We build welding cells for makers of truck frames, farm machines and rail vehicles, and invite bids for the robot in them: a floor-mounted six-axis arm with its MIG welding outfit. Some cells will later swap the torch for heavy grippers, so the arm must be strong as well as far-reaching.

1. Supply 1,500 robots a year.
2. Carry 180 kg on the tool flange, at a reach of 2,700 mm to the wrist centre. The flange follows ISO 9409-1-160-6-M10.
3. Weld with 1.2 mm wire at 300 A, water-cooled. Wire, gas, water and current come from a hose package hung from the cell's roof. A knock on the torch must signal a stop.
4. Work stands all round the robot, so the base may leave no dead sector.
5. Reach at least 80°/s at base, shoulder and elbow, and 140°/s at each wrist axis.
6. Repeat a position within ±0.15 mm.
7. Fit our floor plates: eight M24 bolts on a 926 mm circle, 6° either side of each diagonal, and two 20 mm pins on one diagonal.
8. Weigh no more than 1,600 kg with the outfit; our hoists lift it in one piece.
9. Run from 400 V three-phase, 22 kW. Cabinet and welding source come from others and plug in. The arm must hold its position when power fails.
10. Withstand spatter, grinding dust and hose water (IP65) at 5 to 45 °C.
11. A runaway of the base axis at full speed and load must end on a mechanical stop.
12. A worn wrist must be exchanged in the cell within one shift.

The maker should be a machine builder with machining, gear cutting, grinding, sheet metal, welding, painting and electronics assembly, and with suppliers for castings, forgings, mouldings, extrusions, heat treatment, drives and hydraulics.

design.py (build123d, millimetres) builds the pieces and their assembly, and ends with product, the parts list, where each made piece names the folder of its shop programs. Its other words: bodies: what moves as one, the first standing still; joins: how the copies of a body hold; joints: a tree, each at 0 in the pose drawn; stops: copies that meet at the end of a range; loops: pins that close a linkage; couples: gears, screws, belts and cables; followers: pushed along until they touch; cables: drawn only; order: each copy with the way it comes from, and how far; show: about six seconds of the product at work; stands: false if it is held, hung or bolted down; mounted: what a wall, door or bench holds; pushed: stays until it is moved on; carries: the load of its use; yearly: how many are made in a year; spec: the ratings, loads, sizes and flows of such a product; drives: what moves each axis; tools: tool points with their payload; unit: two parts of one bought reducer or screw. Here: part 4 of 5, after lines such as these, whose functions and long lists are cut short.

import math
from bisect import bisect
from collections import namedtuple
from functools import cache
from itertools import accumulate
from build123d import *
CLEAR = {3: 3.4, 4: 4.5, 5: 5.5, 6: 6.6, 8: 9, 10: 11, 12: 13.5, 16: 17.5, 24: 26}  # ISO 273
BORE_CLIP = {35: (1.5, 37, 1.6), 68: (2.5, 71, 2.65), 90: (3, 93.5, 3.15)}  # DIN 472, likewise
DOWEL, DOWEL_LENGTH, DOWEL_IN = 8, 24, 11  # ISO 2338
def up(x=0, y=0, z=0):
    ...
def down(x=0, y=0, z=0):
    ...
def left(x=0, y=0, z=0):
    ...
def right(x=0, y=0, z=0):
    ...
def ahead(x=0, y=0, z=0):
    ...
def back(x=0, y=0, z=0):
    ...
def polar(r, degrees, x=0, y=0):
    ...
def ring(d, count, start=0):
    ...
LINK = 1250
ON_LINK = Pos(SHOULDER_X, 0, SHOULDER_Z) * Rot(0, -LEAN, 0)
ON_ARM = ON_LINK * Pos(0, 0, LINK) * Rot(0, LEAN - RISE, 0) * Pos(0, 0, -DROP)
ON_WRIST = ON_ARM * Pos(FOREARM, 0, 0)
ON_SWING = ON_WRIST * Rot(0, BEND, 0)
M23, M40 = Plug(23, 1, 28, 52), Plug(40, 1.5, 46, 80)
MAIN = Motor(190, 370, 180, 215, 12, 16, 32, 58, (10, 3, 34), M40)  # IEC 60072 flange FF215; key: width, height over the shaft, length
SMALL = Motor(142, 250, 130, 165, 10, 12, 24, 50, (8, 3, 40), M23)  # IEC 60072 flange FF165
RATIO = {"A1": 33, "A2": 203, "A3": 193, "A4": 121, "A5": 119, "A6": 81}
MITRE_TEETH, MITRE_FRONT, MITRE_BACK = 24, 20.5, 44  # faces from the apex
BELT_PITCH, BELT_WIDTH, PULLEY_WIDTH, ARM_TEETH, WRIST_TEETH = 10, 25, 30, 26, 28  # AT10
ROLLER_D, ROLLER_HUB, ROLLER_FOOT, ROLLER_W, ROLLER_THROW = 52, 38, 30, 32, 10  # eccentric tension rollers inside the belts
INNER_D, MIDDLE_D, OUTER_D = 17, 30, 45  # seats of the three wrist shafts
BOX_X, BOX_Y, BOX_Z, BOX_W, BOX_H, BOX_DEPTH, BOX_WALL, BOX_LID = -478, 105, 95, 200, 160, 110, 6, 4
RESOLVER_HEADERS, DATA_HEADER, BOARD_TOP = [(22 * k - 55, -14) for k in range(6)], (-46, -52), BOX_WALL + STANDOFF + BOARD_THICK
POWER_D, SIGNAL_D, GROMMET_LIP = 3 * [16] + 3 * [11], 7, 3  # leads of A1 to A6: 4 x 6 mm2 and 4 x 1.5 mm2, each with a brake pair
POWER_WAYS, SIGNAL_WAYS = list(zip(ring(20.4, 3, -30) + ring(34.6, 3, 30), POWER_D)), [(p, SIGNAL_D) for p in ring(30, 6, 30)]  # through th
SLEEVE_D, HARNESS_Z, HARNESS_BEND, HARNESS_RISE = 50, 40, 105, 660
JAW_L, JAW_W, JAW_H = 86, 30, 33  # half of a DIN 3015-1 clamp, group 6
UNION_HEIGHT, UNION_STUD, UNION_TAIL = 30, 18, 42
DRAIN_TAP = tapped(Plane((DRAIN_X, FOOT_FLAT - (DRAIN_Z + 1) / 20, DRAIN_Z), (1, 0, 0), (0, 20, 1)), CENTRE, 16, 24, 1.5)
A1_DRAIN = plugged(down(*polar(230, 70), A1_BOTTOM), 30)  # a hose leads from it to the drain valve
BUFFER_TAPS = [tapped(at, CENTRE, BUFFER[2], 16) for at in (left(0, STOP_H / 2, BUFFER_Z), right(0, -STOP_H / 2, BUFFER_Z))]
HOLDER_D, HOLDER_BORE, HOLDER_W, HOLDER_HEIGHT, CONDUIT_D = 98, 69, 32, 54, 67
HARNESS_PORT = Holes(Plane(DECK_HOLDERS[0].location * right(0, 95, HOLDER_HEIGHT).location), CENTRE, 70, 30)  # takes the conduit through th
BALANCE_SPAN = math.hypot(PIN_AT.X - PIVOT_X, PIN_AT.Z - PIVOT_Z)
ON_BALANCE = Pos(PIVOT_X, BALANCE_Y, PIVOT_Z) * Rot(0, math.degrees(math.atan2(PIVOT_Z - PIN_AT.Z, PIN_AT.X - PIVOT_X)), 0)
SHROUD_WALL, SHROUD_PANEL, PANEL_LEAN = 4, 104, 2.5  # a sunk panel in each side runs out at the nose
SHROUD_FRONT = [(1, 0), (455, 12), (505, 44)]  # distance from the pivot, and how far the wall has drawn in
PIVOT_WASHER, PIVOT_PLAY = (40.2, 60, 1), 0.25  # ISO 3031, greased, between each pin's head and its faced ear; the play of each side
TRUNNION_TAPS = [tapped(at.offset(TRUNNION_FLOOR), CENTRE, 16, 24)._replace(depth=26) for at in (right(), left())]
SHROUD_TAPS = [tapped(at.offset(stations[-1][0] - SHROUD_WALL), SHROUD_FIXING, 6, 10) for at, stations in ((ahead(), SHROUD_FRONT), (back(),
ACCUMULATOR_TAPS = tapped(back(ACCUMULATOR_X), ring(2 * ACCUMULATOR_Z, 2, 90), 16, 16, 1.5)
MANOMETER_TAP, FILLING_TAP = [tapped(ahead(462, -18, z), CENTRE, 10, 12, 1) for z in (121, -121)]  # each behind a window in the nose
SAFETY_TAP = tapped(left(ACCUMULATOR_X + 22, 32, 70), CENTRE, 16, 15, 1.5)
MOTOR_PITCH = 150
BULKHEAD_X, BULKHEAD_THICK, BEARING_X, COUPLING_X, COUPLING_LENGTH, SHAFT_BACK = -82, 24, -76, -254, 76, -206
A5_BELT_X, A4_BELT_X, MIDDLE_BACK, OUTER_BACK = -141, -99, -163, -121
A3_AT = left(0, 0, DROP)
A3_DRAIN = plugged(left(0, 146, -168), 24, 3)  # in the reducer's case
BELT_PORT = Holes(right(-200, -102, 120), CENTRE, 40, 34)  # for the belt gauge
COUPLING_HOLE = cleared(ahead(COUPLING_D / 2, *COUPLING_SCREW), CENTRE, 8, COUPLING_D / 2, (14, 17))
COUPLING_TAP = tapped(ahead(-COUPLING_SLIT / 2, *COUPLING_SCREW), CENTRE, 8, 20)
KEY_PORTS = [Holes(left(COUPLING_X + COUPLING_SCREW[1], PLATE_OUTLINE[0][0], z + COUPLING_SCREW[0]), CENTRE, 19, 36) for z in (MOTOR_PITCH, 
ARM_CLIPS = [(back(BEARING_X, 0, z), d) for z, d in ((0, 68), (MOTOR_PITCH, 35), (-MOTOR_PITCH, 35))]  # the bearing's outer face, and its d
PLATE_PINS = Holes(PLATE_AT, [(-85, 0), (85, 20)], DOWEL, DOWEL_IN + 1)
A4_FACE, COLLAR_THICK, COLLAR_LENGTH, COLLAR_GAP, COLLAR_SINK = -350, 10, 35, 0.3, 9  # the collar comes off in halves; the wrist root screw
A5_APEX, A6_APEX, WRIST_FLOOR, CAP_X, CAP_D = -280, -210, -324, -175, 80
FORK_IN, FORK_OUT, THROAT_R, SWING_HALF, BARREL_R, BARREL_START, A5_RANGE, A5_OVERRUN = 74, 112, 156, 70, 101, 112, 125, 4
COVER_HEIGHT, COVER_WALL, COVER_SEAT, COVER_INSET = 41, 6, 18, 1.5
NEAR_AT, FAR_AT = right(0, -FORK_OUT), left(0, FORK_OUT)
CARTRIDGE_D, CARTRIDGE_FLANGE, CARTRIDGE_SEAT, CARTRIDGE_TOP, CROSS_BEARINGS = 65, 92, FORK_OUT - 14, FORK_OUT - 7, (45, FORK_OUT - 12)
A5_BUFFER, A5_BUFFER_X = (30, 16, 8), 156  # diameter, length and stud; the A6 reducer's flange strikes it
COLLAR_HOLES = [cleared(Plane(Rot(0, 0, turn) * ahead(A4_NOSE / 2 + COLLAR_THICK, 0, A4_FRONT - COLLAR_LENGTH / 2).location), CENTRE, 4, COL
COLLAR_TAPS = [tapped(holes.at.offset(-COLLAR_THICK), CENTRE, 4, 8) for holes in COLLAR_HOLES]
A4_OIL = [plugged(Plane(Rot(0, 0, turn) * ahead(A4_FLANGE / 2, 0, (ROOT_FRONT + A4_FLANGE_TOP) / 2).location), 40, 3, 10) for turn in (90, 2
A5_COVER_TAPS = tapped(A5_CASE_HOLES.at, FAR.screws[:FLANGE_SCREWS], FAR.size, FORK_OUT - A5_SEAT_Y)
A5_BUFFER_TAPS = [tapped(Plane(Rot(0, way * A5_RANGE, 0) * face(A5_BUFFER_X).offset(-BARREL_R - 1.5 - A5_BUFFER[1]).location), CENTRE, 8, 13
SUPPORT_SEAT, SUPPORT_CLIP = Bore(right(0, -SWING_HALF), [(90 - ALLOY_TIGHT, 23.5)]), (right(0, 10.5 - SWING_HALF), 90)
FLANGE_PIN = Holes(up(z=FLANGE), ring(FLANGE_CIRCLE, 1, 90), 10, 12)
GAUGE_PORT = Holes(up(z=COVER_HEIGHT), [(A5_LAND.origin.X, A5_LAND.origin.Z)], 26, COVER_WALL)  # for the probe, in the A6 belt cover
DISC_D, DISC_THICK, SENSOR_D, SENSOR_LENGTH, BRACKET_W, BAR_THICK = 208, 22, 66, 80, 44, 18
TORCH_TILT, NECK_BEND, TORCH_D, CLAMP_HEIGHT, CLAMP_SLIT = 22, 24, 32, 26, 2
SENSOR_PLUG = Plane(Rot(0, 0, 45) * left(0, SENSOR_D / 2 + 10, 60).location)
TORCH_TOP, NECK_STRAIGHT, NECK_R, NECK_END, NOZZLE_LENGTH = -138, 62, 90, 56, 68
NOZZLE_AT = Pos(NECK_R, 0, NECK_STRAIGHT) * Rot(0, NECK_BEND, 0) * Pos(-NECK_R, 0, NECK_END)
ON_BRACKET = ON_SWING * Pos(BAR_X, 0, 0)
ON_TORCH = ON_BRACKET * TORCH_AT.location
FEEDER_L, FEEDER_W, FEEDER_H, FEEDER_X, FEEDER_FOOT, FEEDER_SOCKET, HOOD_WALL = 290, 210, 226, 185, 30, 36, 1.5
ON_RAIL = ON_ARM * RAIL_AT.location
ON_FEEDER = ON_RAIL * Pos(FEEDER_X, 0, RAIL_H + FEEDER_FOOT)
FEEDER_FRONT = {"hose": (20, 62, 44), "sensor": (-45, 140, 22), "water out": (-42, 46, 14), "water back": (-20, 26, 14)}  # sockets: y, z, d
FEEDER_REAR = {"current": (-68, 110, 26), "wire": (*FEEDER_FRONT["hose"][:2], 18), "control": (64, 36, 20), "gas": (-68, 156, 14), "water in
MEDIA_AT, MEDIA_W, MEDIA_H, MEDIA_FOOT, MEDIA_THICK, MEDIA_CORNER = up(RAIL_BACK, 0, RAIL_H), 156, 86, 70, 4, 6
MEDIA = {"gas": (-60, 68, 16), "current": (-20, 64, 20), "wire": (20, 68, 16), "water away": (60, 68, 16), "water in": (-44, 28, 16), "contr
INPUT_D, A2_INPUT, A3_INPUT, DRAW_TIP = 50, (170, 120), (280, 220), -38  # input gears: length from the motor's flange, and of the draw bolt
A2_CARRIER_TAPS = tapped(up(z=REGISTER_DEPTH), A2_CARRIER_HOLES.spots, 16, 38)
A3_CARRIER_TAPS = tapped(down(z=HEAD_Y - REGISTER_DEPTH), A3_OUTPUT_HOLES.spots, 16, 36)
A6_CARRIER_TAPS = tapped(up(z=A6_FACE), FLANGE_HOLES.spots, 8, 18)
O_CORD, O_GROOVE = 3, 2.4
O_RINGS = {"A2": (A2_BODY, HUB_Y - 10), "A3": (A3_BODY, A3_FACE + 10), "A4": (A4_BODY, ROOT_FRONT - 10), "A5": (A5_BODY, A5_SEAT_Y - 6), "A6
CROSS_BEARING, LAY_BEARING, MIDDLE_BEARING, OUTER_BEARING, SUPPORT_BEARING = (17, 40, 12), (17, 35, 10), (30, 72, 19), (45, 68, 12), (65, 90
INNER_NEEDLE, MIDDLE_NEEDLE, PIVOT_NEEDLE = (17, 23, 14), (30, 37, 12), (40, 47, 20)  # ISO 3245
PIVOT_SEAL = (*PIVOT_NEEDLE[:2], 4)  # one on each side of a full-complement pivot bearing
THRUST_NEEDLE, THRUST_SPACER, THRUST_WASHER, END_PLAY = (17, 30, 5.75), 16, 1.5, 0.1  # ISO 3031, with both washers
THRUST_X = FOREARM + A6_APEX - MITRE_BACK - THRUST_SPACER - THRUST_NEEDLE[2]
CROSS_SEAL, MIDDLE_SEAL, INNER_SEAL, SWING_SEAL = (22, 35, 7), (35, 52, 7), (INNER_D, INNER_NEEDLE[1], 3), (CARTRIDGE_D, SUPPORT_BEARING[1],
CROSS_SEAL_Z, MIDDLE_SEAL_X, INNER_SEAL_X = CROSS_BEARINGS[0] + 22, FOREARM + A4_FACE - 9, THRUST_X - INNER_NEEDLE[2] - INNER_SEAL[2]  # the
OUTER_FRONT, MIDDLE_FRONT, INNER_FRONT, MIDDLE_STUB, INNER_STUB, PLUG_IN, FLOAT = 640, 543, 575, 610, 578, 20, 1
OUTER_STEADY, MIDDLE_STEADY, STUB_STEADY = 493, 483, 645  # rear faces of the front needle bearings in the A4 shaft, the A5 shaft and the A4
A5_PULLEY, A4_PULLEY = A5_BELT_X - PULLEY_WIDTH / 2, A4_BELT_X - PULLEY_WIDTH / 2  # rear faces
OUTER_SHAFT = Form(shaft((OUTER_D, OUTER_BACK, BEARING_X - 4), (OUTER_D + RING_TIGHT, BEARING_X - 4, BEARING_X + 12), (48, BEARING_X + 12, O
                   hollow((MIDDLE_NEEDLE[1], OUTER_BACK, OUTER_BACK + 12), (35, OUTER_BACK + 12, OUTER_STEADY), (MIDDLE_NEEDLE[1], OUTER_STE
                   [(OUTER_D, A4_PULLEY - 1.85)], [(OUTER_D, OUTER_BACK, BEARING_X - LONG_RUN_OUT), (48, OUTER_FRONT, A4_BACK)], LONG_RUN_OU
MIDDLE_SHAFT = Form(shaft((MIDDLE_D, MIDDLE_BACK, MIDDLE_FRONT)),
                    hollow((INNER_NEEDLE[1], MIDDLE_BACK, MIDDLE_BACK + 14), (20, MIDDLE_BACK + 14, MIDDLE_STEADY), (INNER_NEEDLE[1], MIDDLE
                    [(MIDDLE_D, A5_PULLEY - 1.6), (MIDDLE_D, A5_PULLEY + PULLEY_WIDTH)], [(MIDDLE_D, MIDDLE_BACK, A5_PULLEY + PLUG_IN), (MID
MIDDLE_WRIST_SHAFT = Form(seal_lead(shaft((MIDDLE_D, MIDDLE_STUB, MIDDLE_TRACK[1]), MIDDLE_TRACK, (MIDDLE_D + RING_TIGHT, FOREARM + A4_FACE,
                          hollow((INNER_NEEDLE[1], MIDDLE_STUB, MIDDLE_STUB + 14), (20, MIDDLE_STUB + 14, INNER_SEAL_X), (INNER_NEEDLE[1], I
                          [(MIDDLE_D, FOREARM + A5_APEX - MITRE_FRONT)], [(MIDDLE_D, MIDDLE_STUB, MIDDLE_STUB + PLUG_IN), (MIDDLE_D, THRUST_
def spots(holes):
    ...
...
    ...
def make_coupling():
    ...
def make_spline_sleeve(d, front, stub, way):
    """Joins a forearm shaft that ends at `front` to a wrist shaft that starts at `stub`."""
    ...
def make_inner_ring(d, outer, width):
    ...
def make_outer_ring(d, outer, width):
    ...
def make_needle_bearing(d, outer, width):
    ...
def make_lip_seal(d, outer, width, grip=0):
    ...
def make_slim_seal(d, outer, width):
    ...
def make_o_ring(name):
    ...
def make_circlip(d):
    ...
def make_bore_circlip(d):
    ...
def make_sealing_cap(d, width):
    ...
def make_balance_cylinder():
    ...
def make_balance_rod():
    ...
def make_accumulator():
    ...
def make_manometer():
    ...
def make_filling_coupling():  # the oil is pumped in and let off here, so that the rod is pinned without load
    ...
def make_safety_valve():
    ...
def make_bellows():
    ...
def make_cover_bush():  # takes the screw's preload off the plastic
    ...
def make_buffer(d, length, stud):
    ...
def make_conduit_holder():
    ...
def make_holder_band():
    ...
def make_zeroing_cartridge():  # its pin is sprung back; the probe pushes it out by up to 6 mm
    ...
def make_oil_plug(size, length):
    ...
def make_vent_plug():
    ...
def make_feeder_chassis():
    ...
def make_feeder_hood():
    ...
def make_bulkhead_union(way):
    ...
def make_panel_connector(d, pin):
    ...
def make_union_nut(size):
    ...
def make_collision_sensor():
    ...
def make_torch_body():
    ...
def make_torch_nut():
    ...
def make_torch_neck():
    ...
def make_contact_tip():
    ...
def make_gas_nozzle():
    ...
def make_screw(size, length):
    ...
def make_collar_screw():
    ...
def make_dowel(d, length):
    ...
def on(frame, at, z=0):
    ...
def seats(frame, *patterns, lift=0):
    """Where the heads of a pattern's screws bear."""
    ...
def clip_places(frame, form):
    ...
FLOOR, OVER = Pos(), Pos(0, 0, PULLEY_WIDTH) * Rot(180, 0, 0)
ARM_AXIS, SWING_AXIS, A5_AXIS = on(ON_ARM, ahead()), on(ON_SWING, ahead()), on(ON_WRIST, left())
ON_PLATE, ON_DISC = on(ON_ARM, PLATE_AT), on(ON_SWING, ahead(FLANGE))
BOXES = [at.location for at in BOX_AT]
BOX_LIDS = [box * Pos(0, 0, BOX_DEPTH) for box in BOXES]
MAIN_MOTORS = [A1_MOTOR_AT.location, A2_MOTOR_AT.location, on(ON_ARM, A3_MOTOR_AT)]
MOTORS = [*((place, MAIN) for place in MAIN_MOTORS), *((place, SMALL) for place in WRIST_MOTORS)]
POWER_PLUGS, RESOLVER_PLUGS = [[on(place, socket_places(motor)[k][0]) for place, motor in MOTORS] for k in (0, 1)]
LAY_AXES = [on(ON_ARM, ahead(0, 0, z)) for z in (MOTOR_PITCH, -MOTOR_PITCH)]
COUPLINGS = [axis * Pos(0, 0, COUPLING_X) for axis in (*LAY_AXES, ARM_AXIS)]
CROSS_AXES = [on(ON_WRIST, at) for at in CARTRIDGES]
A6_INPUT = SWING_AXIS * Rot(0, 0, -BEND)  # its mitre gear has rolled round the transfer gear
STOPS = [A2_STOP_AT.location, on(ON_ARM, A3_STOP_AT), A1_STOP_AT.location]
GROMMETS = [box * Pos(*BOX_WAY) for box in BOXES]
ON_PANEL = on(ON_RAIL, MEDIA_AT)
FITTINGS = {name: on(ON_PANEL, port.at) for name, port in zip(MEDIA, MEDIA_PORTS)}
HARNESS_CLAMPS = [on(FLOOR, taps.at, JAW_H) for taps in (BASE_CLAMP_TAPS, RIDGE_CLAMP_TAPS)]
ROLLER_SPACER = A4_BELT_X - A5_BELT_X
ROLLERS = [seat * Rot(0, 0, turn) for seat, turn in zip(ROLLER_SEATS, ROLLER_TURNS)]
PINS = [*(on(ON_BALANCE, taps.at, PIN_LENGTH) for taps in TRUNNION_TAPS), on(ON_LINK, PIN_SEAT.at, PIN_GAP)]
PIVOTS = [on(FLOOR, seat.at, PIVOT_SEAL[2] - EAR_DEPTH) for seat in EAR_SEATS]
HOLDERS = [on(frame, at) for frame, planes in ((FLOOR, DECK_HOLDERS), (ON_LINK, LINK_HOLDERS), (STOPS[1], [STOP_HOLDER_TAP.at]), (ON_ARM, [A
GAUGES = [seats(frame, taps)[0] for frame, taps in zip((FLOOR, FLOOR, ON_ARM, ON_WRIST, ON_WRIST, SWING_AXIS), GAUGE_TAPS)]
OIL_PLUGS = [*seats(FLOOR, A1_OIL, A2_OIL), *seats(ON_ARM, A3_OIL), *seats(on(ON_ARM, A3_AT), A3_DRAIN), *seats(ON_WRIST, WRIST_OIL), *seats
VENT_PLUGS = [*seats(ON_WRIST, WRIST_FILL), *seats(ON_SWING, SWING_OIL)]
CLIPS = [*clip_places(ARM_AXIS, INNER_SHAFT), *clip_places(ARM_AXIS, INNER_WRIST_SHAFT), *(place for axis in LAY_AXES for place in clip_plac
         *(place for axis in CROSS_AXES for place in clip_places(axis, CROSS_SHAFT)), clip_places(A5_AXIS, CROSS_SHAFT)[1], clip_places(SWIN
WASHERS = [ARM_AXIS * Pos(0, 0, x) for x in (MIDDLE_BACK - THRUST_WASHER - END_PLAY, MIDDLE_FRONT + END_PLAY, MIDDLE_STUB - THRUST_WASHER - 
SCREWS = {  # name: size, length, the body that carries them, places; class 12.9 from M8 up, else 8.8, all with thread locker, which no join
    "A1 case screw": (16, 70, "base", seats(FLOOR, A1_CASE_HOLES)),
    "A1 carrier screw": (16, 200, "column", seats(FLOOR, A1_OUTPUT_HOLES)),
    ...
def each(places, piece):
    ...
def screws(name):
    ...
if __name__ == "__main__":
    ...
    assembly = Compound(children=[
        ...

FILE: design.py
        ON_BALANCE * make_balance_cylinder(),  # Balance cylinder-1
        ON_BALANCE * Pos(BALANCE_SPAN, 0, 0) * make_balance_rod(),  # Balance rod-1
        *each(seats(ON_BALANCE, ACCUMULATOR_TAPS), make_accumulator()),  # Accumulator
        on(ON_BALANCE, MANOMETER_TAP.at) * make_manometer(),  # Pressure gauge-1
        on(ON_BALANCE, FILLING_TAP.at) * make_filling_coupling(),  # Filling coupling-1
        on(ON_BALANCE, SAFETY_TAP.at) * make_safety_valve(),  # Safety valve-1
        on(ON_BALANCE, ahead()) * make_front_balance_cover(),  # Front balance cover-1
        on(ON_BALANCE, back()) * make_rear_balance_cover(),  # Rear balance cover-1
        *each(seats(ON_BALANCE, *SHROUD_TAPS), make_cover_bush()),  # Cover bush
        on(ON_BALANCE, ahead(SHROUD_FRONT[-1][0] - SHROUD_WALL)) * make_bellows(),  # Bellows-1
        *each(PINS, make_balance_pin()),  # Balance pin
        *each(PINS[:2], make_ring(PIVOT_WASHER[1], PIVOT_WASHER[0], -PIVOT_WASHER[2], 0)),  # Pivot washer
        *each(PIVOTS, make_needle_bearing(*PIVOT_NEEDLE)),  # Pivot bearing
        *each([on(pivot, at) for pivot in PIVOTS for at in (down(), up(z=PIVOT_NEEDLE[2]))], make_slim_seal(*PIVOT_SEAL)),  # Pivot seal
        on(ON_ARM, A3_AT) * make_a3_case(),  # A3 reducer case-1
        on(ON_LINK, left(z=LINK)) * make_a3_carrier(),  # A3 reducer carrier-1
        MAIN_MOTORS[2] * make_input_gear(*A3_INPUT),  # A3 reducer input-1
        ON_ARM * make_forearm(),  # Forearm-1
        on(ON_ARM, BELT_PORT.at, -7) * make_sealing_cap(BELT_PORT.d, 7),  # Belt port cap-1
        ON_PLATE * make_motor_plate(),  # Motor plate-1
        *each(seats(ON_ARM, PLATE_PINS, lift=-DOWEL_IN), make_dowel(DOWEL, DOWEL_LENGTH)),  # Plate dowel
        *each(COUPLINGS, make_coupling()),  # Coupling
        *each([seats(coupling, COUPLING_HOLE)[0] for coupling in COUPLINGS], make_screw(8, 20)),  # Coupling screw
        *each(seats(ON_ARM, *KEY_PORTS, lift=-6), make_sealing_cap(KEY_PORTS[0].d, 6)),  # Key port cap
        *each(LAY_AXES, make_lay_shaft()),  # Lay shaft
        *each([axis * Pos(0, 0, BEARING_X) for axis in LAY_AXES], make_outer_ring(*LAY_BEARING)),  # Lay bearing outer ring
        *each([axis * Pos(0, 0, BEARING_X) for axis in LAY_AXES], make_inner_ring(*LAY_BEARING)),  # Lay bearing inner ring
        *each([axis * Pos(0, 0, x) * OVER for axis, x in zip(LAY_AXES, (A4_PULLEY, A5_PULLEY))], make_pulley(ARM_TEETH, INNER_D)),  # Motor pulley
        *each([on(ON_ARM, at, 0.05) for at, _ in ARM_CLIPS[1:]], make_bore_circlip(LAY_BEARING[1])),  # Lay bearing circlip
        *each([axis * Pos(0, 0, x) for axis, x in zip(LAY_AXES, (A5_PULLEY, A5_PULLEY + PULLEY_WIDTH))], make_ring(23, INNER_D + 0.1, 0, ROLLER_SPACER)),  # Lay shaft spacer
        ARM_AXIS * Pos(0, 0, A4_PULLEY) * make_pulley(ARM_TEETH, OUTER_D, BEARING_X - A4_PULLEY),  # A4 shaft pulley-1
        ARM_AXIS * Pos(0, 0, A5_PULLEY) * make_pulley(ARM_TEETH, MIDDLE_D),  # A5 shaft pulley-1
        *each([ARM_AXIS * Pos(0, 0, x) * Rot(0, 0, turn) for x, turn in ((A4_BELT_X, 90), (A5_BELT_X, -90))], make_belt(ARM_TEETH, MOTOR_PITCH)),  # Forearm belt
        ARM_AXIS * make_a4_shaft(),  # A4 shaft-1
        ARM_AXIS * make_a5_shaft(),  # A5 shaft-1
        ARM_AXIS * make_a6_shaft(),  # A6 shaft-1
        ARM_AXIS * make_spline_sleeve(MIDDLE_D, MIDDLE_FRONT, MIDDLE_STUB, MIDDLE_D - 2),  # A5 sleeve-1
        ARM_AXIS * make_spline_sleeve(INNER_D, INNER_FRONT, INNER_STUB, INNER_D - 4),  # A6 sleeve-1
        ARM_AXIS * make_a5_wrist_shaft(),  # A5 wrist shaft-1
        ARM_AXIS * make_a6_wrist_shaft(),  # A6 wrist shaft-1
        on(ON_ARM, ARM_CLIPS[0][0], 0.05) * make_bore_circlip(OUTER_BEARING[1]),  # A4 bearing circlip-1
        ARM_AXIS * Pos(0, 0, BEARING_X) * make_outer_ring(*OUTER_BEARING),  # A4 shaft bearing outer ring-1
        ARM_AXIS * Pos(0, 0, BEARING_X) * make_inner_ring(*OUTER_BEARING),  # A4 shaft bearing inner ring-1
        on(ON_WRIST, ahead(A4_FACE)) * make_outer_ring(*MIDDLE_BEARING),  # A5 shaft bearing outer ring-1
        on(ON_WRIST, ahead(A4_FACE)) * make_inner_ring(*MIDDLE_BEARING),  # A5 shaft bearing inner ring-1
        *each([ARM_AXIS * Pos(0, 0, x) for x in (OUTER_BACK, OUTER_STEADY, STUB_STEADY)], make_needle_bearing(*MIDDLE_NEEDLE)),  # A5 needle bearing
        *each([ARM_AXIS * Pos(0, 0, x) for x in (MIDDLE_BACK, MIDDLE_STEADY, MIDDLE_STUB, THRUST_X - INNER_NEEDLE[2])], make_needle_bearing(*INNER_NEEDLE)),  # A6 needle bearing
        ARM_AXIS * Pos(0, 0, THRUST_X) * make_ring(THRUST_NEEDLE[1], INNER_D + 0.1, 0, THRUST_NEEDLE[2]),  # A6 thrust bearing-1
        *each(WASHERS, make_ring(27, INNER_D + 0.1, 0, THRUST_WASHER)),  # Thrust washer
        ARM_AXIS * Pos(0, 0, THRUST_X + THRUST_NEEDLE[2]) * make_ring(23, INNER_D + 0.1, 0, THRUST_SPACER),  # A6 shaft spacer-1
        ARM_AXIS * make_wrist_root(),  # Wrist root-1
        ARM_AXIS * make_a4_case(),  # A4 reducer case-1
        ARM_AXIS * make_a4_carrier(),  # A4 reducer carrier-1
        ARM_AXIS * make_a4_input(),  # A4 reducer input-1
        *each([ARM_AXIS * Rot(0, 0, turn) for turn in (0, 180)], make_a4_collar()),  # A4 collar
        *each(seats(ARM_AXIS, *COLLAR_HOLES), make_collar_screw()),  # Collar screw
        ON_WRIST * make_wrist_body(),  # Wrist body-1
        on(ON_WRIST, ahead(CAP_X)) * make_sealing_cap(CAP_D, 8),  # Gear room cap-1
        on(ON_WRIST, FAR_AT) * make_a5_belt_cover(),  # A5 belt cover-1
        on(ON_WRIST, NEAR_AT) * make_a6_belt_cover(),  # A6 belt cover-1
        on(ON_WRIST, back(A5_APEX)) * make_mitre_gear(MIDDLE_D),  # Hollow mitre gear-1
        on(ON_WRIST, back(A5_APEX), MITRE_BACK) * make_ring(38, MIDDLE_D + 0.1, 0, A5_APEX - MITRE_BACK - A4_FACE - MIDDLE_BEARING[2]),  # Gear spacer-1
        *each([*CROSS_AXES, A6_INPUT, on(ON_WRIST, back(A6_APEX))], make_mitre_gear(INNER_D)),  # Mitre gear
        *each([axis * Pos(0, 0, MITRE_BACK) for axis in (*CROSS_AXES, SWING_AXIS)], make_ring(24, INNER_D + 0.1, 0, 1)),  # Gear shim
        *each(CROSS_AXES, make_bearing_cartridge()),  # Bearing cartridge
        *each(CROSS_AXES, make_cross_shaft()),  # Cross shaft
        *each([axis * Pos(0, 0, z) for axis in CROSS_AXES for z in CROSS_BEARINGS], make_outer_ring(*CROSS_BEARING)),  # Cross bearing outer ring
        *each([axis * Pos(0, 0, z) for axis in CROSS_AXES for z in CROSS_BEARINGS], make_inner_ring(*CROSS_BEARING)),  # Cross bearing inner ring
        *each([axis * Pos(0, 0, FORK_OUT) * way for axis, way in zip((*CROSS_AXES, A5_AXIS), (FLOOR, FLOOR, OVER, OVER))], make_pulley(WRIST_TEETH, INNER_D)),  # Wrist pulley
        CROSS_AXES[0] * Pos(0, 0, FORK_OUT + PULLEY_WIDTH / 2) * make_belt(WRIST_TEETH, -A5_APEX),  # A5 belt-1
        CROSS_AXES[1] * Pos(0, 0, FORK_OUT + PULLEY_WIDTH / 2) * make_belt(WRIST_TEETH, -A6_APEX),  # A6 belt-1
        *each(ROLLERS, make_roller_eccentric()),  # Roller eccentric
        *each(ROLLERS, make_tension_roller()),  # Tension roller
        ROLLERS[1] * make_ring(ROLLER_FOOT, CLEAR[8], -ROLLER_SPACER, 0),  # Roller spacer-1

        *each(CLIPS, make_circlip(INNER_D)),  # Circlip
        *each(clip_places(ARM_AXIS, MIDDLE_SHAFT) + clip_places(ARM_AXIS, MIDDLE_WRIST_SHAFT), make_circlip(MIDDLE_D)),  # A5 shaft circlip
        *each(clip_places(ARM_AXIS, OUTER_SHAFT), make_circlip(OUTER_D)),  # A4 shaft circlip
        A5_AXIS * make_a5_case(),  # A5 reducer case-1
        on(ON_SWING, left()) * make_a5_carrier(),  # A5 reducer carrier-1
        A5_AXIS * make_a5_input(),  # A5 reducer input-1
        ON_SWING * make_swing_housing(),  # Swing housing-1
        on(ON_SWING, SUPPORT_CLIP[0], -SUPPORT_BEARING[2]) * make_outer_ring(*SUPPORT_BEARING),  # Support bearing outer ring-1
        on(ON_SWING, SUPPORT_CLIP[0], -SUPPORT_BEARING[2]) * make_inner_ring(*SUPPORT_BEARING),  # Support bearing inner ring-1
        on(ON_SWING, SUPPORT_CLIP[0], 0.05) * make_bore_circlip(SUPPORT_BEARING[1]),  # Support bearing circlip-1
        on(ON_SWING, left(0, -SWING_HALF), 0.45) * make_lip_seal(*SWING_SEAL),  # Swing seal-1
        *each([on(axis, down(z=CROSS_SEAL_Z)) for axis in CROSS_AXES], make_lip_seal(*CROSS_SEAL)),  # Cross shaft seal
        ARM_AXIS * Pos(0, 0, MIDDLE_SEAL_X) * make_lip_seal(*MIDDLE_SEAL),  # A5 shaft seal-1
        ARM_AXIS * Pos(0, 0, INNER_SEAL_X) * make_slim_seal(*INNER_SEAL),  # A6 shaft seal-1
        *each(seats(ON_WRIST, *A5_BUFFER_TAPS), make_buffer(*A5_BUFFER)),  # A5 buffer
        SWING_AXIS * make_a6_case(),  # A6 reducer case-1
        SWING_AXIS * make_a6_carrier(),  # A6 reducer carrier-1
        A6_INPUT * make_a6_input(),  # A6 reducer input-1
        SWING_AXIS * make_tool_flange(),  # Tool flange-1
        on(ON_LINK, left(), O_RINGS["A2"][1]) * make_o_ring("A2"),  # A2 O-ring-1
        on(ON_ARM, A3_AT, O_RINGS["A3"][1]) * make_o_ring("A3"),  # A3 O-ring-1
        on(ON_ARM, ahead(), O_RINGS["A4"][1]) * make_o_ring("A4"),  # A4 O-ring-1
        on(ON_WRIST, left(), O_RINGS["A5"][1]) * make_o_ring("A5"),  # A5 O-ring-1
        on(ON_SWING, ahead(), O_RINGS["A6"][1]) * make_o_ring("A6"),  # A6 O-ring-1
        *each(GAUGES, make_zeroing_cartridge()),  # Zeroing cartridge
        SWING_AXIS * make_gauge_holder(),  # Gauge holder-1
        seats(on(ON_WRIST, NEAR_AT), GAUGE_PORT, lift=-COVER_WALL)[0] * make_sealing_cap(GAUGE_PORT.d, 6.5),  # Gauge port cap-1
        *each(OIL_PLUGS, make_oil_plug(16, 12)),  # Oil plug
        *each(VENT_PLUGS, make_vent_plug()),  # Vent plug
        *each(seats(ARM_AXIS, *A4_OIL), make_oil_plug(10, 8)),  # A4 oil plug
        *each(HOLDERS, make_conduit_holder()),  # Conduit holder
        *each(HOLDERS[:2] + HOLDERS[3:], make_holder_band()),  # Holder band
        ON_RAIL * make_feeder_rail(),  # Feeder rail-1
        ON_FEEDER * make_feeder_chassis(),  # Wire feeder-1
        ON_FEEDER * make_feeder_hood(),  # Wire feeder hood-1
        ON_PANEL * make_media_panel(),  # Media panel-1
        *each([FITTINGS[name] for name in ("wire", "gas", "water in", "water away")], make_bulkhead_union(UNION_HEIGHT)),  # Bulkhead union
        DRAIN_TAP.at.location * make_bulkhead_union(UNION_HEIGHT - 4),  # Oil drain valve-1
        FITTINGS["current"] * make_panel_connector(32, 13),  # Welding current plug-1
        FITTINGS["control"] * make_panel_connector(23, 16),  # Feeder control socket-1
        *each([FITTINGS[name] * Pos(0, 0, -MEDIA_THICK - 8) for name in MEDIA if MEDIA[name][2] == 16], make_union_nut(16)),  # Union nut
        *each([FITTINGS[name] * Pos(0, 0, -MEDIA_THICK - 10) for name in MEDIA if MEDIA[name][2] == 20], make_union_nut(20)),  # Connector nut
        seats(SWING_AXIS, FLANGE_PIN, lift=-11)[0] * make_dowel(10, 24),  # Flange dowel-1
        ON_DISC * make_adapter_disc(),  # Adapter disc-1
        ON_DISC * Pos(0, 0, DISC_THICK) * make_collision_sensor(),  # Collision sensor-1
        ON_BRACKET * make_torch_bracket(),  # Torch bracket-1
        ON_TORCH * make_torch_body(),  # Torch body-1
        ON_TORCH * make_torch_neck(),  # Torch neck-1
        ON_TORCH * make_torch_nut(),  # Torch nut-1
        ON_TORCH * NOZZLE_AT * make_contact_tip(),  # Contact tip-1
        ON_TORCH * NOZZLE_AT * make_gas_nozzle(),  # Gas nozzle-1
        *screws("A1 case screw"),  # A1 case screw
        *screws("A1 carrier screw"),  # A1 carrier screw
        *screws("Guard screw"),  # Guard screw
        *screws("Box screw"),  # Box screw
        *screws("Box lid screw"),  # Box lid screw
        *screws("Board screw"),  # Board screw
        *screws("Motor socket screw"),  # Motor socket screw
        *screws("Data socket screw"),  # Data socket screw
        *screws("Earth screw"),  # Earth screw
        *screws("Media panel screw"),  # Media panel screw
        *screws("Base clamp screw"),  # Base clamp screw
        *screws("Ridge clamp screw"),  # Ridge clamp screw
        *screws("A1 motor screw"),  # A1 motor screw
        *screws("Pinion screw"),  # Pinion screw
        *screws("A2 carrier screw"),  # A2 carrier screw
        *screws("A2 motor screw"),  # A2 motor screw
        *screws("A2 draw bolt"),  # A2 draw bolt
        *screws("A1 stop screw"),  # A1 stop screw
        *screws("A2 stop screw"),  # A2 stop screw
        *screws("A2 case screw"),  # A2 case screw
        *screws("A3 carrier screw"),  # A3 carrier screw
        *screws("Cable lid screw"),  # Cable lid screw
        *screws("Strap screw"),  # Strap screw
        *screws("Pivot screw"),  # Pivot screw
        *screws("Rod pin screw"),  # Rod pin screw
        *screws("Front cover screw"),  # Front cover screw
        *screws("Rear cover screw"),  # Rear cover screw
        *screws("A3 case screw"),  # A3 case screw
        *screws("A3 motor screw"),  # A3 motor screw
        *screws("A3 draw bolt"),  # A3 draw bolt
        *screws("A3 stop screw"),  # A3 stop screw
        *screws("A4 roller screw"),  # A4 roller screw
        *screws("A5 roller screw"),  # A5 roller screw
        *screws("Motor plate screw"),  # Motor plate screw
        *screws("Wrist motor screw"),  # Wrist motor screw
        *screws("Root flange screw"),  # Root flange screw
        *screws("Wrist root screw"),  # Wrist root screw
        *screws("Rail screw"),  # Rail screw
        *screws("Feeder screw"),  # Feeder screw
        *screws("Hood screw"),  # Hood screw
        *screws("A4 carrier screw"),  # A4 carrier screw
        *screws("A5 cartridge screw"),  # A5 cartridge screw
        *screws("A6 cartridge screw"),  # A6 cartridge screw
        *screws("A5 case screw"),  # A5 case screw
        *screws("Wrist roller screw"),  # Wrist roller screw
        *screws("A5 cover screw"),  # A5 cover screw
        *screws("A6 cover screw"),  # A6 cover screw
        *screws("A5 carrier screw"),  # A5 carrier screw
        *screws("A6 case screw"),  # A6 case screw
        *screws("Gauge holder screw"),  # Gauge holder screw
        *screws("Flange screw"),  # Flange screw
        *screws("Disc screw"),  # Disc screw
        *screws("Sensor screw"),  # Sensor screw
        *screws("Bracket screw"),  # Bracket screw
        *screws("Clamp screw"),  # Clamp screw
    ])

# ---------------------------------------------------------------- product

ORANGE, BLACK = "#e2602c paint", "#1c1c1e paint"
IRON, LIGHT_ALLOY = "ductile iron", "aluminium A356"


def point(frame, x=0, y=0, z=0):
    return list((frame * Pos(x, y, z)).position)


def way(frame, x=0, y=0, z=1):
    return list(((frame * Pos(x, y, z)).position - frame.position).normalized())


def made(name, material, finish):
    return {name: {"folder": name.lower().replace(" ", "_"), "material": material, "finish": finish}}


def bought(name, sold_as, grams, finish="steel", material="steel", **more):
    return {name: {"bought": sold_as, "grams": grams, "finish": finish, "material": material, **more}}


def thread(male, d, pitch, frame, start, end):
    return [{"male": male, "d": d, "pitch": pitch, "from": point(frame, z=start), "to": point(frame, z=end)}]


def threads(*patterns):
    return [thread(False, holes.tap, holes.pitch, at.location, 0, -holes.thread)[0] for holes in patterns for at in spots(holes)]


def servomotor(name, motor, sold_as, grams):
    sockets = [thread(True, plug.thread, plug.pitch, at.location, 0, 10)[0] for at, plug in socket_places(motor)]
    return {**bought(f"{name} stator", sold_as, grams[0], BLACK, threads=sockets), **bought(f"{name} rotor", sold_as, grams[1], threads=threads(rotor_tap(motor))),
            **bought(f"{name} brake", sold_as, grams[2]), **bought(f"{name} resolver", sold_as, grams[3], "copper")}


def reducer(axis, rated, grams, finish, *taps, driven="reducer input", **case):
    sold_as = f"cycloidal reducer {RATIO[axis]}:1, {rated} N m, sealed, with angular-contact main bearings"
    return {**bought(f"{axis} reducer case", sold_as, grams[0], finish, **case), **bought(f"{axis} reducer carrier", sold_as, grams[1], threads=threads(*taps)), **bought(f"{axis} {driven}", sold_as, grams[2])}


def bearing(name, number, size, grams):
    sold_as = "sealed ball bearing {}-2RS, {} x {} x {}".format(number, *size)
    return {**bought(f"{name} outer ring", sold_as, round(0.7 * grams), material="bearing steel"), **bought(f"{name} inner ring", sold_as, round(0.3 * grams), material="bearing steel")}


def copies(name, *numbers):
    return [f"{name}-{k}" for k in numbers or range(1, len(SCREWS[name][3]) + 1)]


def one(*names):
    return [f"{name}-1" for name in names]


def rings(name, k=1):
    return [f"{name} outer ring-{k}", f"{name} inner ring-{k}"]


def motor_parts(name, k, parts=("stator", "brake", "resolver")):
    return [f"{name} motor {part}-{k}" for part in parts]


def plugs(*numbers):
    return [f"Main power plug-{k}" if k < 4 else f"Power plug-{k - 3}" for k in numbers] + copies("Resolver plug", *numbers)


def holders(*numbers):
    return copies("Conduit holder", *numbers) + [f"Holder band-{k - (k > 3)}" for k in numbers if k != 3]


def rollers(*numbers):
    return copies("Roller eccentric", *numbers) + copies("Tension roller", *numbers)


def cross_parts(k):
    return [f"Cross shaft-{k}", f"Mitre gear-{k}", f"Gear shim-{k}", f"Wrist pulley-{k}", *copies("Cross bearing inner ring", 2 * k - 1, 2 * k), *copies("Circlip", 7 + 2 * k, 8 + 2 * k)]


def lay_parts(k):
    return [f"{name}-{k}" for name in ("Wrist motor rotor", "Coupling", "Coupling screw", "Lay shaft", "Lay bearing inner ring", "Motor pulley", "Lay shaft spacer")] + copies("Circlip", 3 + 2 * k, 4 + 2 * k)


def hinge(name, fixed, moving, frame, limits=None):
    return {"name": name, "type": "hinge", "on": fixed, "moves": moving, "at": point(frame), "axis": way(frame), **({"range": limits} if limits else {})}


def put(names, frame=FLOOR, travel=100):
    """Comes in along the frame's z, from the side that the sign of travel gives."""
    return {"put": [names] if isinstance(names, str) else names, "from": way(frame, z=travel), "travel": abs(travel)}


def screw_in(name):
    _, length, _, places = SCREWS[name]
    return put(copies(name), places[0], length + 250)


def group(name, first, *steps):
    return {"group": name, "steps": [{"put": [first] if isinstance(first, str) else first}, *steps]}


def reducer_parts(axis):
    return one(f"{axis} reducer case", f"{axis} reducer carrier", f"{axis} reducer input")


def stop_group(axis, k, buffers):
    return group(f"{axis} stop", f"Stop block-{k}", *(put(buffer, on(STOPS[k - 1], taps.at), 40) for buffer, taps in zip(buffers, BUFFER_TAPS)))


def cartridge_group(k):
    axis = CROSS_AXES[k - 1]
    return group(f"cartridge {k}", f"Bearing cartridge-{k}", put(f"Cross shaft seal-{k}", axis, -60), put(rings("Cross bearing", 2 * k - 1), axis, -60), put(f"Cross shaft-{k}", axis, 120), put(rings("Cross bearing", 2 * k), axis),
                 put(f"Gear shim-{k}", axis, -60), put(f"Mitre gear-{k}", axis, -60), put(f"Circlip-{7 + 2 * k}", axis, -40))


def lay_steps(k):
    return [group(f"lay shaft {k}", f"Lay shaft-{k}", put(rings("Lay bearing", k), ARM_AXIS, 40), put(f"Circlip-{4 + 2 * k}", ARM_AXIS, 40)), put(f"@lay shaft {k}", ARM_AXIS, -200), put(f"Lay bearing circlip-{k}", ARM_AXIS, -200)]


def oil_plugs(*numbers):
    return [put(f"Oil plug-{k}", OIL_PLUGS[k - 1], 250 if k in (2, 3) else 40) for k in numbers]


WHOLE = ("stator", "rotor", "brake", "resolver")
TO_LEFT, TO_RIGHT = left().location, right().location
PANEL_FITTINGS, PANEL_NUTS = copies("Bulkhead union", 1, 2, 3, 4) + one("Welding current plug", "Feeder control socket"), copies("Union nut", 1, 2, 3, 4) + copies("Connector nut", 1, 2)
BODIES = {
    "base": one("Base"),
    "trailing stop": ["Trailing stop-1", *copies("Stop bush", 1, 2, 3, 4)],
    "column": [*one("Column", "A1 reducer carrier", "Harness tube", "Tube seal", "Pinion seal", "Input seal", "A2 reducer carrier", "Reducer dowel"), *copies("Stop block", 1, 3), *copies("Stop dowel", 1, 3), *copies("Stop buffer", 1, 2),
               *copies("Crash buffer", 1, 2), *copies("Harness bush", 1, 2), *copies("Harness clamp", 3, 4),
               *motor_parts("Main", 1), *motor_parts("Main", 2), *plugs(1, 2), *holders(1, 2), *copies("Pivot bearing", 1, 2), *copies("Pivot seal", 1, 2, 3, 4), *copies("Zeroing cartridge", 1, 2), *copies("Oil plug", 1, 2, 3)],
    "link arm": [*one("Link arm", "A2 reducer case", "A2 O-ring", "A3 reducer carrier", "Cable lid", "Harness strap"), "Balance pin-3", *holders(3, 4)],
    "cylinder": [*one("Balance cylinder", "Pressure gauge", "Filling coupling", "Safety valve", "Front balance cover", "Rear balance cover", "Bellows"), *copies("Accumulator", 1, 2), *copies("Balance pin", 1, 2),
                 *copies("Pivot washer", 1, 2), *copies("Cover bush", *range(1, 9))],
    "rod": one("Balance rod"),
    "forearm": [*one("Forearm", "A3 reducer case", "A3 O-ring", "Belt port cap", "Motor plate", "A4 shaft bearing outer ring", "Wrist root", "A4 reducer case", "A4 O-ring", "Roller spacer", "Feeder rail", "Wire feeder", "Wire feeder hood"),
                "Input seal-2", "Stop block-2", "Stop dowel-2", "Reducer dowel-2", "A4 bearing circlip-1", "Zeroing cartridge-3", *copies("Stop buffer", 3, 4), "Media panel-1", *PANEL_FITTINGS, *PANEL_NUTS,
                *copies("Oil plug", 4, 5), *copies("Collar screw", 1, 2, 3, 4), *motor_parts("Main", 3), *(part for k in (1, 2, 3) for part in motor_parts("Wrist", k)), *plugs(3, 4, 5, 6), *holders(5, 6),
                *(f"{name}-{k}" for name in ("Plate dowel", "Key port cap", "Lay bearing outer ring", "Lay bearing circlip", "Forearm belt", "A4 collar", "A4 oil plug") for k in (1, 2)), *rollers(1, 2)],
    "wrist": [*one("Wrist body", "A4 reducer carrier", "A5 shaft bearing outer ring", "Gear room cap", "A5 belt cover", "A6 belt cover", "A5 belt", "A6 belt", "A5 reducer case", "A5 O-ring", "Support bearing inner ring"),
              "Gauge port cap-1", "Oil plug-6", "Vent plug-1", "A5 shaft seal-1", *copies("Cross shaft seal", 1, 2, 3),
              *copies("Reducer dowel", 3, 4), *copies("A5 buffer", 1, 2), *copies("Zeroing cartridge", 4, 5), *copies("Bearing cartridge", 1, 2, 3), *copies("Cross bearing outer ring", *range(1, 7)), *rollers(3, 4)],
    "swing": [*one("Swing housing", "A5 reducer carrier", "Support bearing outer ring", "Support bearing circlip", "A6 reducer case", "A6 O-ring", "Gauge holder", "Swing seal"), "Oil plug-7", "Vent plug-2", "Zeroing cartridge-6"],
    "flange": one("Tool flange", "A6 reducer carrier", "Flange dowel", "Adapter disc", "Collision sensor", "Torch bracket", "Torch body", "Torch neck", "Torch nut", "Contact tip", "Gas nozzle"),
    "A1 centre gear": one("A1 centre gear"),
    "A1 rotor": one("Main motor rotor", "A1 pinion"),
    "A2 rotor": ["Main motor rotor-2", "A2 reducer input-1"],
    "A3 rotor": ["Main motor rotor-3", "A3 reducer input-1"],
    "A4 rotor": lay_parts(1),
    "A5 rotor": lay_parts(2),
    "A6 rotor": ["Wrist motor rotor-3", "Coupling-3", "Coupling screw-3", *one("A6 shaft", "A6 sleeve", "A6 wrist shaft", "A6 thrust bearing", "A6 shaft spacer"), "Mitre gear-5", *copies("Circlip", 1, 2, 3, 4), *copies("Thrust washer", 1, 2, 3)],
    "A4 shaft": [*one("A4 shaft", "A4 shaft pulley", "A4 shaft bearing inner ring", "A4 shaft circlip", "A4 reducer input"), *copies("A5 needle bearing", 1, 2, 3)],
    "A5 shaft": [*one("A5 shaft", "A5 shaft pulley", "A5 sleeve", "A5 wrist shaft", "A5 shaft bearing inner ring", "Hollow mitre gear", "Gear spacer", "A6 shaft seal"), *copies("A6 needle bearing", 1, 2, 3, 4), *copies("A5 shaft circlip", 1, 2, 3)],
    "A5 cross shaft": cross_parts(1),
    "A6 cross shaft": cross_parts(2),
    "A6 transfer shaft": cross_parts(3),
    "A5 input": ["A5 reducer input-1", "Wrist pulley-4", "Circlip-15"],
    "A6 input": ["A6 reducer input-1", "Mitre gear-4", "Gear shim-4", "Circlip-16"],
}


def run(carrier, frame, *rows):
    """Stations of a cable on one body: x, y, z and the way it heads."""
    return [(carrier, Vector(point(frame, *row[:3])), Vector(way(frame, *row[3:]))) for row in rows]


def strand(stations, u, v):
    """One lead of a bundle, at u and v from its middle."""
    side, last, out = Vector(0, 1, 0), Vector(1, 0, 0), []
    for carrier, at, heading in stations:
        side, last = side - (last + heading) * (side.dot(heading) / (1 + last.dot(heading))), heading
        out.append((carrier, at + side * u + heading.cross(side) * v, heading))
    return out


def through(carrier, holder, sense):
    return run(carrier, HOLDERS[holder], *((0, sense * y, HOLDER_HEIGHT, 0, sense, 0) for y in (-HOLDER_W / 2, HOLDER_W / 2)))


def cable(d, stations, finish="black rubber"):
    return {"d": d, "finish": finish, "through": [[carrier, list(at), list(heading)] for carrier, at, heading in stations]}


def clamped(carrier, clamp):
    return run(carrier, clamp, *((x, 0, 0, 1, 0, 0) for x in (-JAW_W / 2, JAW_W / 2)))


WELD_LINES = {"current": 16, "wire": 11, "gas": 10, "water in": 8, "water away": 8, "control": 12}
LAY = {"power": [spot for spot, _ in POWER_WAYS], "signal": ring(39, 6)}  # in the bundle
TWIST = [*clamped("base", HARNESS_CLAMPS[0]), *run("base", FLOOR, (-HARNESS_BEND, 0, HARNESS_Z, 1, 0, 0), (0, 0, HARNESS_Z + HARNESS_BEND, 0, 0, 1)),
         *run("column", FLOOR, (0, 0, HARNESS_RISE, 0, 0, 1), (-5, 110, HARNESS_RISE + 110, -0.1, 1, 0)), *clamped("column", HARNESS_CLAMPS[1])]
TO_CHEEK = run("column", FLOOR, (96, 252, 438, 1, -0.1, -0.25))
SHOULDER_LOOP = [*run("column", HARNESS_PORT.at.location, (0, 0, -110, 0, 0, 1)), *through("column", 0, -1), *run("column", FLOOR, (216, -242, 446, 0.1, -1, 0.5), (258, -332, 550, 0.5, -0.3, 1)), *through("link arm", 2, 1)]
ELBOW_LOOP = [*through("link arm", 3, 1), *run("forearm", ON_ARM, (118, -408, 106, 1, -0.1, 0.6), (248, -352, 142, 0.8, 1, -0.05)), *through("forearm", 4, -1)]
HARNESS = [*TWIST, *TO_CHEEK, *SHOULDER_LOOP,
           *run("link arm", ON_LINK, (26, -292, 196, -0.65, -0.25, 1), (0, -314, 340, 0, -0.1, 1), (0, -370, 950, 0, -0.07, 1)), *ELBOW_LOOP, *run("forearm", ON_ARM, (292, 8, 180, -0.2, 1, 0.1))]
TO_A1 = run("column", FLOOR, (-146, 244, 456, -1, -0.25, 0))
TO_A2 = run("column", FLOOR, (96, 248, 466, 1, -0.2, 0), (180, 110, 600, 0.2, -0.4, 1))
TO_WRIST = run("forearm", ON_ARM, (170, 112, 200, -1, 0.05, 0.15), (80, 116, 214, -1, 0.05, 0.15), (-140, 142, 200, -1, 0.2, -0.5))
ROUTES = [TWIST + TO_A1, TWIST + TO_A2, HARNESS, *3 * [HARNESS + TO_WRIST]]


def motor_lead(k, kind, start, hole, plug, size):
    """From a connector box, under the base, up the harness tube, and on to the plug of motor k."""
    start = start + run("base", GROMMETS[kind == "signal"], *((*hole, z, 0, 0, -1) for z in (BOX_WALL + GROMMET_LIP, -28)))
    return start + strand(ROUTES[k], *LAY[kind][k]) + run("column" if k < 2 else "forearm", plug, (0, 0, size.length, 0, 0, -1))


def weld_line(name):
    """From its fitting in the media panel to the back of the feeder."""
    return run("forearm", FITTINGS[name], (0, 0, -UNION_TAIL, 0, 0, -1)) + [(carrier, at, -heading) for carrier, at, heading in feeder_socket(name)]


def feeder_socket(name):
    sense, (y, z, _) = (1, FEEDER_FRONT[name]) if name in FEEDER_FRONT else (-1, FEEDER_REAR[name])
    return run("forearm", ON_FEEDER, (sense * (FEEDER_L / 2 + FEEDER_SOCKET), y, z, sense, 0, 0))


HOSE = [*run("forearm", ON_ARM, (730, 0, 302, 1, -0.3, -0.25), (890, -115, 220, 1, -0.7, -0.7)), *run("wrist", ON_ARM, (1096, -192, 14, 1, 0, -1.1)), *run("flange", ON_TORCH, (0, 0, TORCH_TOP, 0, 0, 1))]
COIL = run("flange", ON_BRACKET * Pos(-10, -34, 46) * Rot(0, TORCH_TILT, 0), *((x, y, 2 * k, -y, x, 1.3) for k in range(56) for x, y in [polar(9, 90 * k)]))

# Supply, all from the controller cabinet and the welder, which stand apart:
#   400 V three-phase drives (600 V DC link, 22 kW), 19 A rated and 57 A peak a main motor but 34 A peak at A1, 7 A and 21 A a wrist motor, each limited by its drive: motor socket, one power lead a motor, power plug
#     main motors: 70 A contacts, 6 mm2, M40 plug; wrist motors: 40 A contacts, 1.5 mm2, M23 plug
#   24 V 6 A brake output, 1 A a brake: motor socket, two cores of each power lead; the brakes close without current
#   24 V 0.5 A logic: data socket, resolver board; it excites the six resolvers and reads them and the thermistors, one resolver lead a motor, and talks RS-422
#   stop buttons and door switch act on the cabinet's contactors, which cut the drives and the brake supply
#   earth: the cabinet's conductor on the earth screw, and one core of each power lead
#   the twelve motor and resolver leads are torsion cables for 180 degrees a metre; through A1 they lie greased and untied in a braided sleeve
#   welder: 350 A welding current (70 mm2, in free air), wire liner, 42 V 3 A feeder control, gas, and cooling water out and back: media panel, one short line each, feeder; none lies in the harness
#     the hose, water-cooled and rated 350 A, takes current, wire, gas and water on to the torch
#   with the hose on, the controller keeps A4 and A6 within what it can wind round the wrist
#   collision sensor: 24 V opening contact, along the hose to the feeder, and through its control lead to the stop circuit
CABLES = [
    *(cable(d, motor_lead(k, "power", run("base", BOX_LIDS[0], (2 * x, 22 if k < 3 else -8, BOX_LID - 16, 0, 0, -1)), (x, y), POWER_PLUGS[k], MOTORS[k][1].plug)) for k, ((x, y), d) in enumerate(POWER_WAYS)),
    *(cable(d, motor_lead(k, "signal", run("base", BOXES[1], (x, y, BOARD_TOP, 0, 0, 1), (x, -24, BOARD_TOP + 34, 0, 0, 1), (x / 2, 3, BOARD_TOP + 64, -x, 60, 0)), hole, RESOLVER_PLUGS[k], M23))
      for k, ((x, y), (hole, d)) in enumerate(zip(RESOLVER_HEADERS, sorted(SIGNAL_WAYS)))),
    cable(SIGNAL_D, run("base", BOXES[1], (*DATA_HEADER, BOARD_TOP, 0, 0, 1), (0, 0, BOX_DEPTH + BOX_LID - 12, 0, 0, 1))),
    cable(SLEEVE_D, TWIST), cable(CONDUIT_D, SHOULDER_LOOP), cable(CONDUIT_D, ELBOW_LOOP),
    cable(32, feeder_socket("hose") + HOSE, "#3b3b3e rubber"),
    cable(SIGNAL_D, feeder_socket("sensor") + run("forearm", ON_ARM, (756, -45, 326, 1, -0.2, -0.5)) + strand(HOSE[1:2], 0, 24) + strand(HOSE[2:], 0, 10)),
    cable(6, run("forearm", ON_ARM, (730, 0, 290, 0.6, -0.1, -1), (860, -60, 162, 1, -0.6, -0.45), (975, -155, 150, 1, -0.8, 0.6))),  # slack of the gas line
    cable(3, run("flange", on(ON_DISC * Pos(0, 0, DISC_THICK), SENSOR_PLUG), (0, 0, 0, 0, 0, 1)) + COIL + run("flange", ON_TORCH, (0, -18, TORCH_TOP + 8, 0, 1, 0))),
    *(cable(8, feeder_socket(name) + run("forearm", ON_ARM, (x, 70, z, 0.5, 1, 0.2), (x - 10, 110, z + 90, -0.8, -0.3, 0.8), (620, 30, 328, -1, -0.5, 0.1)), "#b0243c rubber") for name, x, z in (("water out", 760, 190), ("water back", 730, 165))),
    *(cable(d, weld_line(name)) for name, d in WELD_LINES.items()),
    cable(14, run("base", A1_DRAIN.at.location, (0, 0, 26, 0, 0, 1)) + run("base", DRAIN_TAP.at.location, (0, 0, -160, 0, 0, 1), (0, 0, -UNION_TAIL, 0, 0, 1))),
]

CYLINDER = "hydropneumatic counterbalance cylinder, bore 63, rod 28 with a sealed maintenance-free bush in its eye, stroke 260, 250 bar"
FEEDER = "robot wire feeder 42 V 100 W, for 350 A welding current, four rolls, with gas valve and Euro socket"
HOLDER = "conduit holder NW 56 with M10 stud and steel band"
ROLLER = "eccentric belt tension roller 52 x 30 on sealed ball bearings, throw 10, for M8"
NECK = "torch neck 24 degrees, 350 A, with liner and hand nut"

product = {
    "name": "Six-axis welding robot, 180 kg, 2700 mm",
    "yearly": 1500,
    "pieces": {
        **made("Base", IRON, ORANGE), **made("Column", IRON, ORANGE), **made("Link arm", IRON, ORANGE), **made("Wrist root", IRON, ORANGE),
        **made("Forearm", LIGHT_ALLOY, ORANGE), **made("Motor plate", LIGHT_ALLOY, ORANGE), **made("Wrist body", LIGHT_ALLOY, ORANGE), **made("Swing housing", LIGHT_ALLOY, ORANGE),
        **made("A5 belt cover", LIGHT_ALLOY, ORANGE), **made("A6 belt cover", LIGHT_ALLOY, ORANGE), **made("Connector box", LIGHT_ALLOY, BLACK),
        **made("Cable guard", "steel DC01", BLACK), **made("Guard rim", "aluminium 6063-T6", "#4a4542 paint"), **made("Cable lid", "steel DC01", BLACK), **made("Harness strap", "steel DC01", "zinc steel"),
        **made("Motor socket lid", "mild steel S235", BLACK), **made("Data socket lid", "mild steel S235", BLACK), **made("Resolver board", "FR4", "green"),
        **made("Front balance cover", "PP", "#1c1c1e plastic"), **made("Rear balance cover", "PP", "#1c1c1e plastic"), **made("Balance pin", "case-hardening steel 16MnCr5", ORANGE),
        **made("Harness tube", "mild steel S235", "blackened steel"), **made("A1 pinion", "case-hardening steel 16MnCr5", "steel"), **made("Stop block", "steel C45", "blackened steel"),
        **made("A4 shaft", "alloy steel 42CrMo4", "steel"), **made("A5 shaft", "bearing steel 100Cr6", "steel"), **made("A6 shaft", "bearing steel 100Cr6", "steel"),
        **made("A5 wrist shaft", "case-hardening steel 16MnCr5", "steel"), **made("A6 wrist shaft", "bearing steel 100Cr6", "steel"),
        **made("Zero post", "alloy steel 42CrMo4", "blackened steel"), **made("Gauge holder", "aluminium 6063-T6", ORANGE), **made("Media panel", "mild steel S235", BLACK),
        **made("Lay shaft", "steel C45", "steel"), **made("Cross shaft", "steel C45", "steel"), **made("Bearing cartridge", "steel C45", "steel"),
        **made("Trailing stop", "alloy steel 42CrMo4", "blackened steel"), **made("Stop bar", "alloy steel 42CrMo4", "blackened steel"),
        **made("A4 collar", "aluminium 6061-T6", ORANGE), **made("Tool flange", "alloy steel 42CrMo4", "blackened steel"),
        **made("Adapter disc", "aluminium 6061-T6", "aluminium"), **made("Torch bracket", "aluminium 6061-T6", "aluminium"), **made("Feeder rail", "mild steel S235", "zinc steel"),
        **servomotor("Main motor", MAIN, "AC servomotor 400 V 4.7 kW, 36 N m at standstill, 108 N m peak, 3300 rpm, with 24 V brake, resolver and thermistor", (18500, 7500, 2700, 300)),
        **servomotor("Wrist motor", SMALL, "AC servomotor 400 V 2.7 kW, 13 N m at standstill, 39 N m peak, 3300 rpm, with 24 V brake, resolver and thermistor", (8000, 3200, 1500, 300)),
        **reducer("A1", 4900, (62000, 88000, 10000), BLACK, driven="centre gear", threads=threads(A1_DRAIN)),
        **reducer("A2", 7000, (34000, 66000, 1800), "#45484c paint", A2_CARRIER_TAPS),
        **reducer("A3", 4900, (19000, 35000, 3700), ORANGE, A3_CARRIER_TAPS, threads=threads(A3_DRAIN)),
        **reducer("A4", 1300, (9000, 14000, 1300), ORANGE, threads=threads(*COLLAR_TAPS, *A4_OIL)),
        **reducer("A5", 1100, (4000, 9900, 440), "steel", threads=threads(A5_COVER_TAPS)),
        **reducer("A6", 800, (7000, 6800, 600), ORANGE, A6_CARRIER_TAPS),
        **bearing("Cross bearing", 6203, CROSS_BEARING, 65), **bearing("Lay bearing", 6003, LAY_BEARING, 40), **bearing("A5 shaft bearing", 6306, MIDDLE_BEARING, 350),
        **bearing("A4 shaft bearing", 61909, OUTER_BEARING, 130), **bearing("Support bearing", 61913, SUPPORT_BEARING, 210),
        **bought("A6 needle bearing", "drawn cup needle bearing HK1714-RS with lip seal, 17 x 23 x 14", 14), **bought("A5 needle bearing", "drawn cup needle bearing HK3012, 30 x 37 x 12", 23),
        **bought("Pivot bearing", "full-complement drawn cup needle bearing HN4020, greased, 40 x 47 x 20", 66),
        **bought("Pivot seal", "shaft sealing ring 40 x 47 x 4 for needle bearings, NBR", 3, "black rubber", "rubber"),
        **bought("Mitre gear", "hardened mitre gear, module 2.5, 24 teeth, splined bore 17", 280), **bought("Hollow mitre gear", "hardened mitre gear, module 2.5, 24 teeth, splined bore 30", 190),
        **bought("Gear shim", "shim ring DIN 988 17 x 24 x 1", 2), **bought("Gear spacer", "spacer ring 30 x 38 x 7, picked to set the backlash", 23),
        **bought("Lay shaft spacer", "spacer ring 17 x 23 x 42", 61), **bought("A6 shaft spacer", "spacer ring 17 x 23 x 16, picked to set the backlash", 23), **bought("A6 thrust bearing", "needle thrust bearing AXK1730 with its two washers", 19),
        **bought("Thrust washer", "thrust washer 17 x 27 x 1.5, oil-filled bronze", 4, "bronze", "sintered bronze"), **bought("Stop bush", "wrapped plain bush 35 x 39 x 20, steel with PTFE lining", 35),
        **bought("A5 sleeve", "spline sleeve 30 x 36, 107 long", 320), **bought("A6 sleeve", "spline sleeve 17 x 23, 43 long", 70),
        **bought("Motor pulley", "timing pulley AT10, 26 teeth, splined bore 17", 530), **bought("A4 shaft pulley", "timing pulley AT10, 26 teeth, splined bore 45", 730),
        **bought("A5 shaft pulley", "timing pulley AT10, 26 teeth, splined bore 30", 890), **bought("Wrist pulley", "timing pulley AT10, 28 teeth, splined bore 17", 580),
        **{key: value for name, length in (("Forearm belt", 560), ("A5 belt", 840), ("A6 belt", 700))
           for key, value in bought(name, f"timing belt AT10, steel cords, 25 wide, endless, {length} long", length // 7, "black rubber", "rubber", flexible=True).items()},
        **bought("Roller eccentric", ROLLER, 240), **bought("Tension roller", ROLLER, 170), **bought("Roller spacer", "spacer sleeve 9 x 30 x 42", 210),
        **bought("Coupling", "rigid clamp coupling 50 x 76, slit hub of bore 24 with keyway, and splined bore 17", 660, threads=threads(COUPLING_TAP)),
        "Coupling screw": {"bought": "ISO4762 M8x20", "finish": "blackened steel"},
        **{key: value for name, d, grams in (("Lay bearing circlip", 35, 4), ("A4 bearing circlip", 68, 22), ("Support bearing circlip", 90, 41))
           for key, value in bought(name, "bore circlip DIN 472 {} x {}, groove {} x {}".format(d, *BORE_CLIP[d]), grams, "blackened steel", "spring steel", flexible=True).items()},
        **bought("Circlip", "shaft circlip DIN 471 17 x 1, groove 16.2 x 1.1", 1, "blackened steel", "spring steel", flexible=True),
        **bought("Stop bar circlip", "shaft circlip DIN 471 35 x 1.5, groove 33 x 1.6", 4, "blackened steel", "spring steel", flexible=True),

        **bought("A5 shaft circlip", "shaft circlip DIN 471 30 x 1.5, groove 28.6 x 1.6", 3, "blackened steel", "spring steel", flexible=True),
        **bought("A4 shaft circlip", "shaft circlip DIN 471 45 x 1.75, groove 42.5 x 1.85", 8, "blackened steel", "spring steel", flexible=True),
        **bought("Pinion seal", "rotary shaft seal 60 x 80 x 8, type A, nbr", 38, "black rubber", "rubber"), **bought("Input seal", "rotary shaft seal 50 x 72 x 8, type A, nbr", 37, "black rubber", "rubber"),
        **bought("Tube seal", "rotary shaft seal 105 x 140 x 12, type A, nbr", 150, "black rubber", "rubber"),
        **{key: value for name, size, grams in (("Cross shaft seal", CROSS_SEAL, 9), ("A5 shaft seal", MIDDLE_SEAL, 18), ("Swing seal", SWING_SEAL, 42))
           for key, value in bought(name, "rotary shaft seal {} x {} x {}, type A, fkm, for 0.5 bar".format(*size), grams, "black rubber", "rubber").items()},
        **bought("A6 shaft seal", "shaft sealing ring 17 x 23 x 3 for needle bearings, NBR", 1, "black rubber", "rubber"),
        **bought("Power grommet", "slit cable grommet for a 50 mm hole, three leads of 16 mm and three of 11 mm, NBR", 13, "black rubber", "rubber"),
        **bought("Signal grommet", "slit cable grommet for a 50 mm hole, six leads of 7 mm, NBR", 20, "black rubber", "rubber"),
        **{key: value for axis, (d, _) in O_RINGS.items() for key, value in bought(f"{axis} O-ring", f"O-ring {d - 5} x {O_CORD}, NBR", round(d / 40), "black rubber", "rubber").items()},
        **bought("Gear room cap", "sealing end cap 80 x 8, NBR", 36, "black rubber", "rubber"), **bought("Belt port cap", "sealing end cap 40 x 7, NBR", 9, "black rubber", "rubber"),
        **bought("Gauge port cap", "sealing end cap 26 x 6.5, NBR", 4, ORANGE, "rubber"), **bought("Key port cap", "sealing end cap 19 x 6, NBR", 2, "black rubber", "rubber"),
        **bought("Balance cylinder", CYLINDER, 29000, BLACK, threads=threads(*TRUNNION_TAPS, *SHROUD_TAPS, ACCUMULATOR_TAPS, MANOMETER_TAP, FILLING_TAP, SAFETY_TAP)), **bought("Balance rod", CYLINDER, 3700, "blackened steel"),
        **bought("Accumulator", "diaphragm accumulator 0.75 l, 250 bar, nitrogen precharged to 70 bar, M16x1.5", 3700, BLACK, threads=thread(True, 16, 1.5, FLOOR, 0, -14)),
        **bought("Pressure gauge", "pressure gauge 40 mm, 400 bar, back entry M10x1", 80, threads=thread(True, 10, 1, FLOOR, 0, -10)),
        **bought("Filling coupling", "self-closing hydraulic test and filling coupling M10x1 with cap, 630 bar", 65, "zinc steel", threads=thread(True, 10, 1, FLOOR, 0, -9)),
        **bought("Safety valve", "sealed hydraulic safety valve M16x1.5 for accumulators, set to 230 bar", 160, "zinc steel", threads=thread(True, 16, 1.5, FLOOR, 0, -12)),
        **bought("Pivot washer", "hardened thrust washer AS 4060, 40 x 60 x 1", 12),
        **bought("Bellows", "rod bellows 28 / 56, NBR", 90, "black rubber", "rubber"), **bought("Cover bush", "collared spacer sleeve for M6, 4 long", 3, "zinc steel"),
        **bought("Stop buffer", "polyurethane stop buffer 50 x 40, 95 Shore A, on a steel plate, stud M10", 150, "black rubber", threads=thread(True, 10, 1.5, FLOOR, 0, -12)),
